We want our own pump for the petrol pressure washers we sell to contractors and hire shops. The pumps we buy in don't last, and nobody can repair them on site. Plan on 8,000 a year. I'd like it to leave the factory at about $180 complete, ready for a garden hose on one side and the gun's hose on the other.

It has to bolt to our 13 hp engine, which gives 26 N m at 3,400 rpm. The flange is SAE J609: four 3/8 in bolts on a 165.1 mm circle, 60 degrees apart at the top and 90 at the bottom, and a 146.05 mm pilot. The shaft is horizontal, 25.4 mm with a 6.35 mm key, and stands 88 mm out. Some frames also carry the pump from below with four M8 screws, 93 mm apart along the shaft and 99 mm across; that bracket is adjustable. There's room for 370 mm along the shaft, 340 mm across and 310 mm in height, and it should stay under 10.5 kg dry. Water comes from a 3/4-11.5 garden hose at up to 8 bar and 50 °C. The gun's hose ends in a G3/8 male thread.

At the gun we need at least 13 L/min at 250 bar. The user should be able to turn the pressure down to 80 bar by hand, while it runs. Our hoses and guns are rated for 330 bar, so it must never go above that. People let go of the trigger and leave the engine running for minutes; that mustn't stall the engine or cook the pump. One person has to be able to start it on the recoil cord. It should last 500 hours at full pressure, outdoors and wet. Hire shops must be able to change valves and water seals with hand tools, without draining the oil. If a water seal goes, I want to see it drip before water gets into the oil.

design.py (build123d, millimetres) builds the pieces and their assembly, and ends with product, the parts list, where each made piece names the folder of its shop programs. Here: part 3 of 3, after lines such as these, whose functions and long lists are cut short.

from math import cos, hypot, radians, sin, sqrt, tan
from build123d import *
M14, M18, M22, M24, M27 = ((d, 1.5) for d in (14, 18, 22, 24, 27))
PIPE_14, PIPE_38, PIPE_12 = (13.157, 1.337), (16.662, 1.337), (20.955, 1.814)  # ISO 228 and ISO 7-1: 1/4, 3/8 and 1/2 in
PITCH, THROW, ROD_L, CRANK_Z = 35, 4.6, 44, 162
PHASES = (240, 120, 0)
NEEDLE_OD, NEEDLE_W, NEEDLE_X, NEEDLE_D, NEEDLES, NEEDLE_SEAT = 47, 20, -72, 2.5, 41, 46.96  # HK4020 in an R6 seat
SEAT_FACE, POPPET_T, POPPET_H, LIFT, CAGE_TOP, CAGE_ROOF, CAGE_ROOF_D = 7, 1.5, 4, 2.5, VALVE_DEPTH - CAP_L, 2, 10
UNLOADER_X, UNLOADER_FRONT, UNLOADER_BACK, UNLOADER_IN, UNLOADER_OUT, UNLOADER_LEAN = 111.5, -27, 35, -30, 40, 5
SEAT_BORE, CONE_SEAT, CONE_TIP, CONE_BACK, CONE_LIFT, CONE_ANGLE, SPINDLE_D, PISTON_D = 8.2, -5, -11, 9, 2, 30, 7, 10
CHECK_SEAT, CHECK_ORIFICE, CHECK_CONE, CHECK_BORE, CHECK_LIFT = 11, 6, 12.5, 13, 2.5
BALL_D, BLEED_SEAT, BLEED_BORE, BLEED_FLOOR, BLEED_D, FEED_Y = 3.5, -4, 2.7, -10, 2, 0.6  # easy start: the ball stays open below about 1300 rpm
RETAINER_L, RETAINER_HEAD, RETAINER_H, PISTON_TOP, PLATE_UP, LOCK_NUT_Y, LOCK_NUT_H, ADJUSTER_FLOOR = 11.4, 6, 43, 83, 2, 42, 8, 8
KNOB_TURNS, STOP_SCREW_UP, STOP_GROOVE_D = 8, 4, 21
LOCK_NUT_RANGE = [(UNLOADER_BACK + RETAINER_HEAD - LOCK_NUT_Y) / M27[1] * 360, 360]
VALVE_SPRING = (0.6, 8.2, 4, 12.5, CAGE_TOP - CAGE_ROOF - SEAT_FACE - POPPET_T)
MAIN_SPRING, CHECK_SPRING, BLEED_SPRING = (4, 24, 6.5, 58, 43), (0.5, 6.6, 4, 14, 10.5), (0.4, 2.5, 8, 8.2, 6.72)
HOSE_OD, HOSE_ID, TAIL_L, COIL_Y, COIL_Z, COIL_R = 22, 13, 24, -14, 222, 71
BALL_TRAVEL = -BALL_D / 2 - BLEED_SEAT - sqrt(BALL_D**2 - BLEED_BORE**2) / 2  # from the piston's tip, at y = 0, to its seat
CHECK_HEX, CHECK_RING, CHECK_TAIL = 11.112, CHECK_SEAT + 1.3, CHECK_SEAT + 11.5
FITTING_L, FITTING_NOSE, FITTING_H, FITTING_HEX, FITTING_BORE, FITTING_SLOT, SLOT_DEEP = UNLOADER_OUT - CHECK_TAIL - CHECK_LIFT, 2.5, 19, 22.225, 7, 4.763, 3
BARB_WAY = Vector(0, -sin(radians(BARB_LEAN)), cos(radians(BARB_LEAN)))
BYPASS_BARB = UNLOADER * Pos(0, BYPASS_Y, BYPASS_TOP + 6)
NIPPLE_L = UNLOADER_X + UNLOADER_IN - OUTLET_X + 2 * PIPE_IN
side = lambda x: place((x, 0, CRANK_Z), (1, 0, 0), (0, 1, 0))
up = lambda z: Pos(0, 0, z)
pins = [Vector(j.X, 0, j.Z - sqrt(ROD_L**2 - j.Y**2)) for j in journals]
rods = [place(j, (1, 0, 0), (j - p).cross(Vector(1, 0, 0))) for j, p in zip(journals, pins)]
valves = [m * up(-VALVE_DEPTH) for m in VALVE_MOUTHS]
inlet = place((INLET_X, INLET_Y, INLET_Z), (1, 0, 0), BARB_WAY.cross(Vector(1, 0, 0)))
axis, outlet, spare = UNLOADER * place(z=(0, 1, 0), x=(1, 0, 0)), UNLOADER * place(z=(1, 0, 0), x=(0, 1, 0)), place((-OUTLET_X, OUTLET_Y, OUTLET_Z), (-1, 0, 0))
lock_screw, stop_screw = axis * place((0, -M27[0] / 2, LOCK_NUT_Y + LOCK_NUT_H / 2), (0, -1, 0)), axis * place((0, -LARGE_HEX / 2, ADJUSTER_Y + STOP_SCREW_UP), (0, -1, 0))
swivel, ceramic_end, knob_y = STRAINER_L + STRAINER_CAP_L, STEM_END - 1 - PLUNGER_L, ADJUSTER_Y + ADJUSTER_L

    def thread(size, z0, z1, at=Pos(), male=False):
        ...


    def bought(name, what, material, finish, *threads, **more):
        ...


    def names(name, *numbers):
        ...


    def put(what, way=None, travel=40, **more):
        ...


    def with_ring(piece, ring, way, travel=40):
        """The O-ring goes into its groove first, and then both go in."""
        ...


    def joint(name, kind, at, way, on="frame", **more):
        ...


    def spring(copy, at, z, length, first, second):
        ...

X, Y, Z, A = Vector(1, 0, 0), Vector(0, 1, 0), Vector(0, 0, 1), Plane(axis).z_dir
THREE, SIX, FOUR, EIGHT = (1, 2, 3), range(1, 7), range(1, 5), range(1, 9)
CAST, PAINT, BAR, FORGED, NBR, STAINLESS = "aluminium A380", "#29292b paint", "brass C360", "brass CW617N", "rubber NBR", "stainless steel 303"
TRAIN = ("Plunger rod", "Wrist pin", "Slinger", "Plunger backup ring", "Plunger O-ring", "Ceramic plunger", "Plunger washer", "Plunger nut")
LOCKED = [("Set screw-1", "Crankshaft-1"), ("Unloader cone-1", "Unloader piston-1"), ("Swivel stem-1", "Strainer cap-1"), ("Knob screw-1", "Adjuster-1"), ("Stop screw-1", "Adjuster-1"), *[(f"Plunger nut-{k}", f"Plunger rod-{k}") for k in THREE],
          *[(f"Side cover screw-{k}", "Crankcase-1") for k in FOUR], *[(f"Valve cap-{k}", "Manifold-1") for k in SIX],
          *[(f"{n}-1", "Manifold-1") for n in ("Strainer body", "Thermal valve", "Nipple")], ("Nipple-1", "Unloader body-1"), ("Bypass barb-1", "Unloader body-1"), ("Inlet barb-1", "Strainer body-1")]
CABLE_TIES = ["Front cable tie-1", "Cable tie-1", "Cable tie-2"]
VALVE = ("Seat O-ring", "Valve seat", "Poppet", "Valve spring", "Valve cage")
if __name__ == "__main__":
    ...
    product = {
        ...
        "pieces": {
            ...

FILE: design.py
            **bought("Ceramic plunger", "polished alumina plunger sleeve 15 x 8 x 40", "alumina ceramic", "#d8d6cc plastic", grams=19),
            **bought("Packing", "V-packing 15 x 23 x 5.5, fabric and nitrile, 350 bar", NBR, "black rubber"), **bought("Low-pressure seal", "U-cup rod seal 15 x 22 x 5, nitrile", NBR, "black rubber"),
            **bought("Sealing ring", "flat sealing ring DIN 7603 17 x 22 x 1.5, copper, for G 3/8", "copper", "copper"),
            **bought("Relief valve", "safety relief valve 3/8 in, parallel thread, sealed at 310 bar, 20 L/min below 330 bar", "stainless steel 304", "stainless steel", thread(PIPE_38, 0, -12, male=True), grams=130),
            **bought("Thermal valve", "thermal relief valve 63 C, 1/2 in", "brass", "brass", thread(PIPE_12, 1, -10, male=True)), **bought("Thermal valve cap", "thermal relief valve 63 C, 1/2 in", "PA6", "black plastic"),
            **bought("Cone filter", "cone filter 22 x 36, 50 mesh", "stainless steel 304", "stainless steel"), **bought("Hose washer", "garden hose washer 3/4 in", "rubber EPDM", "black rubber"),
            **bought("Nipple", "hexagon nipple R3/8, taper threads, 400 bar", "stainless steel 316", "stainless steel", *[thread(PIPE_38, s * 3.5, s * NIPPLE_L / 2, male=True) for s in (-1, 1)]),
            **bought("Inlet barb", "hose barb, taper thread R1/4, hose 13 mm", "brass", "brass", thread(PIPE_14, 0, -9, male=True)),
            **bought("Bypass barb", "hose barb, taper thread R3/8, hose 13 mm", "brass", "brass", thread(PIPE_38, 0, -16, male=True)),

            **bought("Bypass hose", "braided water hose 13 x 22, 20 bar, 1 m", "rubber EPDM", "#262628 rubber", tube=HOSE_OD),
            **bought("Hose clamp", "worm-drive hose clamp 16 to 25, band 9", "stainless steel 304", "stainless steel"),
            **{n: {"bought": "black cable tie 4.8 x 200, round two hoses", "material": "pa66", "finish": "black plastic", "flexible": True} for n in ("Front cable tie", "Cable tie")}},
        "bodies": {
            "frame": ["Crankcase-1"], "crank": ["Crankshaft-1", "Set screw-1", "Bearing inner ring-1", *names("Circlip", 1, 2)], "needles": ["Needle bearing rollers-1"],
            **{f"rod {k}": [f"Connecting rod-{k}", f"Small end bush-{k}"] for k in THREE}, **{f"plunger {k}": [f"{n}-{k}" for n in TRAIN] for k in THREE},
            **{f"poppet {k}": names("Poppet", k) for k in SIX}, "check": ["Check poppet-1", "Check O-ring-1"], "swivel": ["Swivel nut-1", "Hose washer-1"],
            "piston": ["Unloader piston-1", "Unloader cone-1", "Piston O-ring-1", "Piston backup ring-1", "Spring plate-1"], "easy start": ["Bleed ball-1"],
            "knob": ["Adjuster-1", "Knob-1", "Knob screw-1", "Stop screw-1"], "lock nut": ["Lock nut-1", "Lock nut screw-1"]},

        "joins": [
            *[[a, b, "glue"] for a, b in LOCKED],
            ["Bearing inner ring-1", "Crankshaft-1", "press"], ["Needle bearing cup-1", "Crankcase-1", "press"], ["Shaft seal-1", "Crankcase-1", "press"], *[[c, "Crankshaft-1", "snap"] for c in names("Circlip", 1, 2)],
            *[[f"Rod seal-{k}", "Crankcase-1", "press"] for k in THREE], *[[f"Wrist pin-{k}", f"Plunger rod-{k}", "press"] for k in THREE], *[[f"Small end bush-{k}", f"Connecting rod-{k}", "press"] for k in THREE],
            *[[f"Valve cage-{k}", f"Valve seat-{k}", "snap"] for k in SIX], ["Hose washer-1", "Swivel nut-1", "press"],
            ["Bypass hose-1", "Inlet barb-1", "press"], ["Bypass hose-1", "Bypass barb-1", "press"],
            *[[c, "Bypass hose-1", "clamp"] for c in names("Hose clamp", 1, 2)], *[[c, "Bypass hose-1", "tie"] for c in CABLE_TIES]],
        "joints": [
            # the needles' cage rolls round at half the shaft's speed, and the swivel nut is locked by the garden hose
            joint("crank", "hinge", side(0), X), joint("needles", "hinge", side(NEEDLE_X), X), joint("swivel", "hinge", inlet, X),
            *[joint(f"rod {k}", "hinge", r, X, "crank") for k, r in zip(THREE, rods)],
            *[joint(f"plunger {k}", "slide", Pos(p), Z, range=[CRANK_Z - ROD_L + s * THROW - p.Z for s in (-1, 1)]) for k, p in zip(THREE, pins)],
            *[joint(f"poppet {k}", "slide", v, None, range=[0, LIFT], holds_by="load") for k, v in zip(SIX, valves)],
            joint("check", "slide", outlet, X, range=[0, CHECK_LIFT], holds_by="load"), joint("piston", "slide", axis, A, range=[0, CONE_LIFT], holds_by="load"),
            joint("easy start", "slide", axis, A, "piston", range=[-BALL_TRAVEL, 0], holds_by="load"),
            joint("knob", "screw", axis, A, pitch=M27[1], range=[0, KNOB_TURNS * 360], holds_by=["Adjuster-1", "Piston retainer-1"]),
            joint("lock nut", "screw", axis, A, pitch=M27[1], range=LOCK_NUT_RANGE, after={"knob": LOCK_NUT_RANGE[1]}, holds_by=["Lock nut screw-1", "Piston retainer-1"])],
        "loops": [{"between": [f"rod {k}", f"plunger {k}"], "at": list(p), "axis": list(X)} for k, p in zip(THREE, pins)],
        "stops": [
            *[{"joint": f"poppet {k}", "at": at, "between": [f"Poppet-{k}", f"{n}-{k}"]} for k in SIX for at, n in ((0, "Valve seat"), (LIFT, "Valve cage"))],
            *[{"joint": "check", "at": at, "between": ["Check poppet-1", n]} for at, n in ((0, "Unloader body-1"), (CHECK_LIFT, "Outlet fitting-1"))],
            *[{"joint": "piston", "at": at, "between": ["Unloader cone-1", n]} for at, n in ((0, "Unloader seat-1"), (CONE_LIFT, "Piston retainer-1"))],
            *[{"joint": "easy start", "at": at, "between": ["Bleed ball-1", n]} for at, n in ((0, "Unloader piston-1"), (-BALL_TRAVEL, "Unloader cone-1"))],
            {"joint": "knob", "at": 0, "between": ["Adjuster-1", "Lock nut-1"]}, {"joint": "knob", "at": KNOB_TURNS * 360, "between": ["Stop screw-1", "Piston retainer-1"]},
            {"joint": "lock nut", "at": LOCK_NUT_RANGE[0], "between": ["Lock nut-1", "Piston retainer-1"]}],
        "springs": [
            *[spring(f"Valve spring-{k}", v, SEAT_FACE + POPPET_T, VALVE_SPRING[4], f"poppet {k}", "frame") for k, v in zip(SIX, valves)],
            spring("Main spring-1", axis, PISTON_TOP + PLATE_UP, MAIN_SPRING[4], "piston", "knob"), spring("Check spring-1", outlet, CHECK_TAIL, CHECK_SPRING[4], "check", "frame"),
            spring("Bleed spring-1", axis, BLEED_FLOOR, BLEED_SPRING[4], "piston", "easy start")],
        "order": [
            put("Crankcase"), put("Crankshaft", -X, 170),
            # each rod drops in ahead of the shaft's end; the shaft is pushed on through the eyes, and turned a third between throws
            *[step for k, back in zip(THREE, (3.5, 2.5, 1.5)) for step in (
                {"group": f"bushed rod {k}", "steps": [put(names("Connecting rod", k)), put(names("Small end bush", k), X)]},
                {"group": f"rod {k}", "steps": [put(names("Plunger rod", k)), put(f"@bushed rod {k}", Z), put(names("Wrist pin", k), X)]},
                put(f"@rod {k}", Z, 200, aside={"Crankshaft-1": [-back * PITCH, 0, 0]}))],
            put("Circlip", X), put(["Bearing inner ring-1", "Bearing outer ring-1"], X), put(names("Circlip", 2), X), put(["Needle bearing cup-1", "Needle bearing rollers-1"], -X, 80), put("Shaft seal", -X, 60), put("Set screw", Z),
            put("Side cover O-ring", X), put("Side cover", X), put(names("Side cover screw", *FOUR), X), put("Sight glass gasket", X), put("Sight glass", X),
            put("Engine flange", -X, 60), put(names("Lock washer M8", 9, 10, 11, 12), -X, 80), put(names("Flange screw", *FOUR), -X, 100),
            put("Rear cover O-ring", Z), put("Rear cover", Z), put(names("Lock washer M6", *FOUR), Z), put(names("Rear cover screw", *FOUR), Z),
            *with_ring("Drain plug-1", "Drain O-ring-1", Z), put("Dipstick gasket", Y), put("Dipstick", Y, 80),
            *[put(names(n, *THREE), -Z, 80) for n in ("Rod seal", *TRAIN[2:])],
            {"group": "head", "steps": [
                put("Manifold"), *[put(names(n, *ks), way, 50) for ks, way in ((THREE, -Z), ((4, 5, 6), Y)) for n in VALVE],
                *[step for k in SIX for step in with_ring(f"Valve cap-{k}", f"Cap O-ring-{k}", -Z if k <= 3 else Y)],
                *[put(names(n, *THREE), Z) for n in ("Head ring", "Packing", "Backing ring", "Intermediate ring")],
                *[step for k in THREE for step in (
                    {"group": f"gland {k}", "steps": [put(names("Seal retainer", k)), put(names("Retainer O-ring", k), -Z), put(names("Low-pressure seal", k), -Z)]}, put(f"@gland {k}", Z))],
                put("Sealing ring", -X), put("Relief valve", -X), put(["Thermal valve-1", "Thermal valve cap-1"], -X)]},
            put("@head", -Z, 60), put(names("Lock washer M8", *EIGHT), -Z), put(names("Head screw", *EIGHT), -Z, 80),
            {"group": "unloader", "steps": [
                put("Unloader body"), *with_ring("Unloader seat-1", "Seat nose O-ring-1", A, 60),
                {"group": "cartridge", "steps": [
                    put("Piston retainer"), *[put([n], -A) for n in ("Cap O-ring-7", "Cartridge O-ring-1", "Spindle O-ring-1", "Spindle backup ring-1")],
                    {"group": "piston", "steps": [put("Unloader piston"), put("Piston backup ring", -A), put("Piston O-ring", -A)]}, put("@piston", A, 90),
                    {"group": "cone", "steps": [put("Unloader cone"), put("Bleed spring", A), put("Bleed ball", A)]}, put("@cone", -A)]}, put("@cartridge", A, 60),
                *with_ring("Check poppet-1", "Check O-ring-1", X), put("Check spring", X), *with_ring("Outlet fitting-1", "Seat O-ring-7", X), put("Nipple", -X)]},
            put("@unloader", X), put("Bypass barb", Plane(BYPASS_BARB).z_dir), put("Lock nut", A, 60), put("Spring plate", A), put("Main spring", A), put("Adjuster", A, 100),
            put(["Stop screw-1", "Lock nut screw-1"], Plane(stop_screw).z_dir, 15), put("Knob", A, 90), put("Knob screw", A),
            put("Strainer body", X), put("Inlet barb", BARB_WAY), put("Cone filter", X, 50), put("Strainer O-ring", X),
            {"group": "swivel", "steps": [put("Strainer cap"), put("Swivel nut", X), put("Swivel stem", X), put("Hose washer", X)]}, put("@swivel", X),
            # the hose is coiled and pushed onto both barbs, then the clamps are drawn tight
            put(names("Hose clamp", 1), BARB_WAY), put(names("Hose clamp", 2), Plane(BYPASS_BARB).z_dir, 25), put("Bypass hose", in_place="wound"), put(CABLE_TIES, in_place="tied")],
        "show": [
            {"move": {"crank": a, "check": CHECK_LIFT * (not 360 < a <= 720), "piston": CONE_LIFT * (360 < a <= 720), "easy start": -BALL_TRAVEL * (not 360 < a <= 720), "knob": max(0, 2 * (a - 720)),
                      **{f"poppet {k}": LIFT * (sin(radians(a + PHASES[(k - 1) % 3])) * (1 if k <= 3 else -1) > 0.1) for k in SIX}}, "seconds": 1 / 3, "steady": True} for a in range(60, 1081, 60)],
        "spec": {
            "grams": 9000, "mates": [["Engine flange-1", "PCD 165.1"], ["Manifold-1", "G1/2"], ["Outlet fitting-1", "G3/8"]],
            "loads": [{"joint": "crank", "newton_metres": 22.5}, *[{"in": n, "bar": 290} for n in ("Manifold-1", "Unloader body-1", "Outlet fitting-1")], {"in": "Strainer body-1", "bar": 8}],
            "work": [{"drive": "crank", "by": "motor", "out": "plunger 3", "travel": 2 * THROW, "newtons": 5150, "rated": 26000}],
            # 275 bar is the outlet's pressure; ahead of the inlet valves it is 8 at most
            "flows": [{"of": "water", "bar": 275, "in": list((inlet * up(swivel + 5)).position), "out": list((outlet * up(UNLOADER_OUT + FITTING_H - 3)).position),
                       "open": {**{f"poppet {k}": LIFT for k in SIX}, "check": CHECK_LIFT}, "shut": {f"poppet {k}": 0 for k in SIX}, "bore": 5}]}}
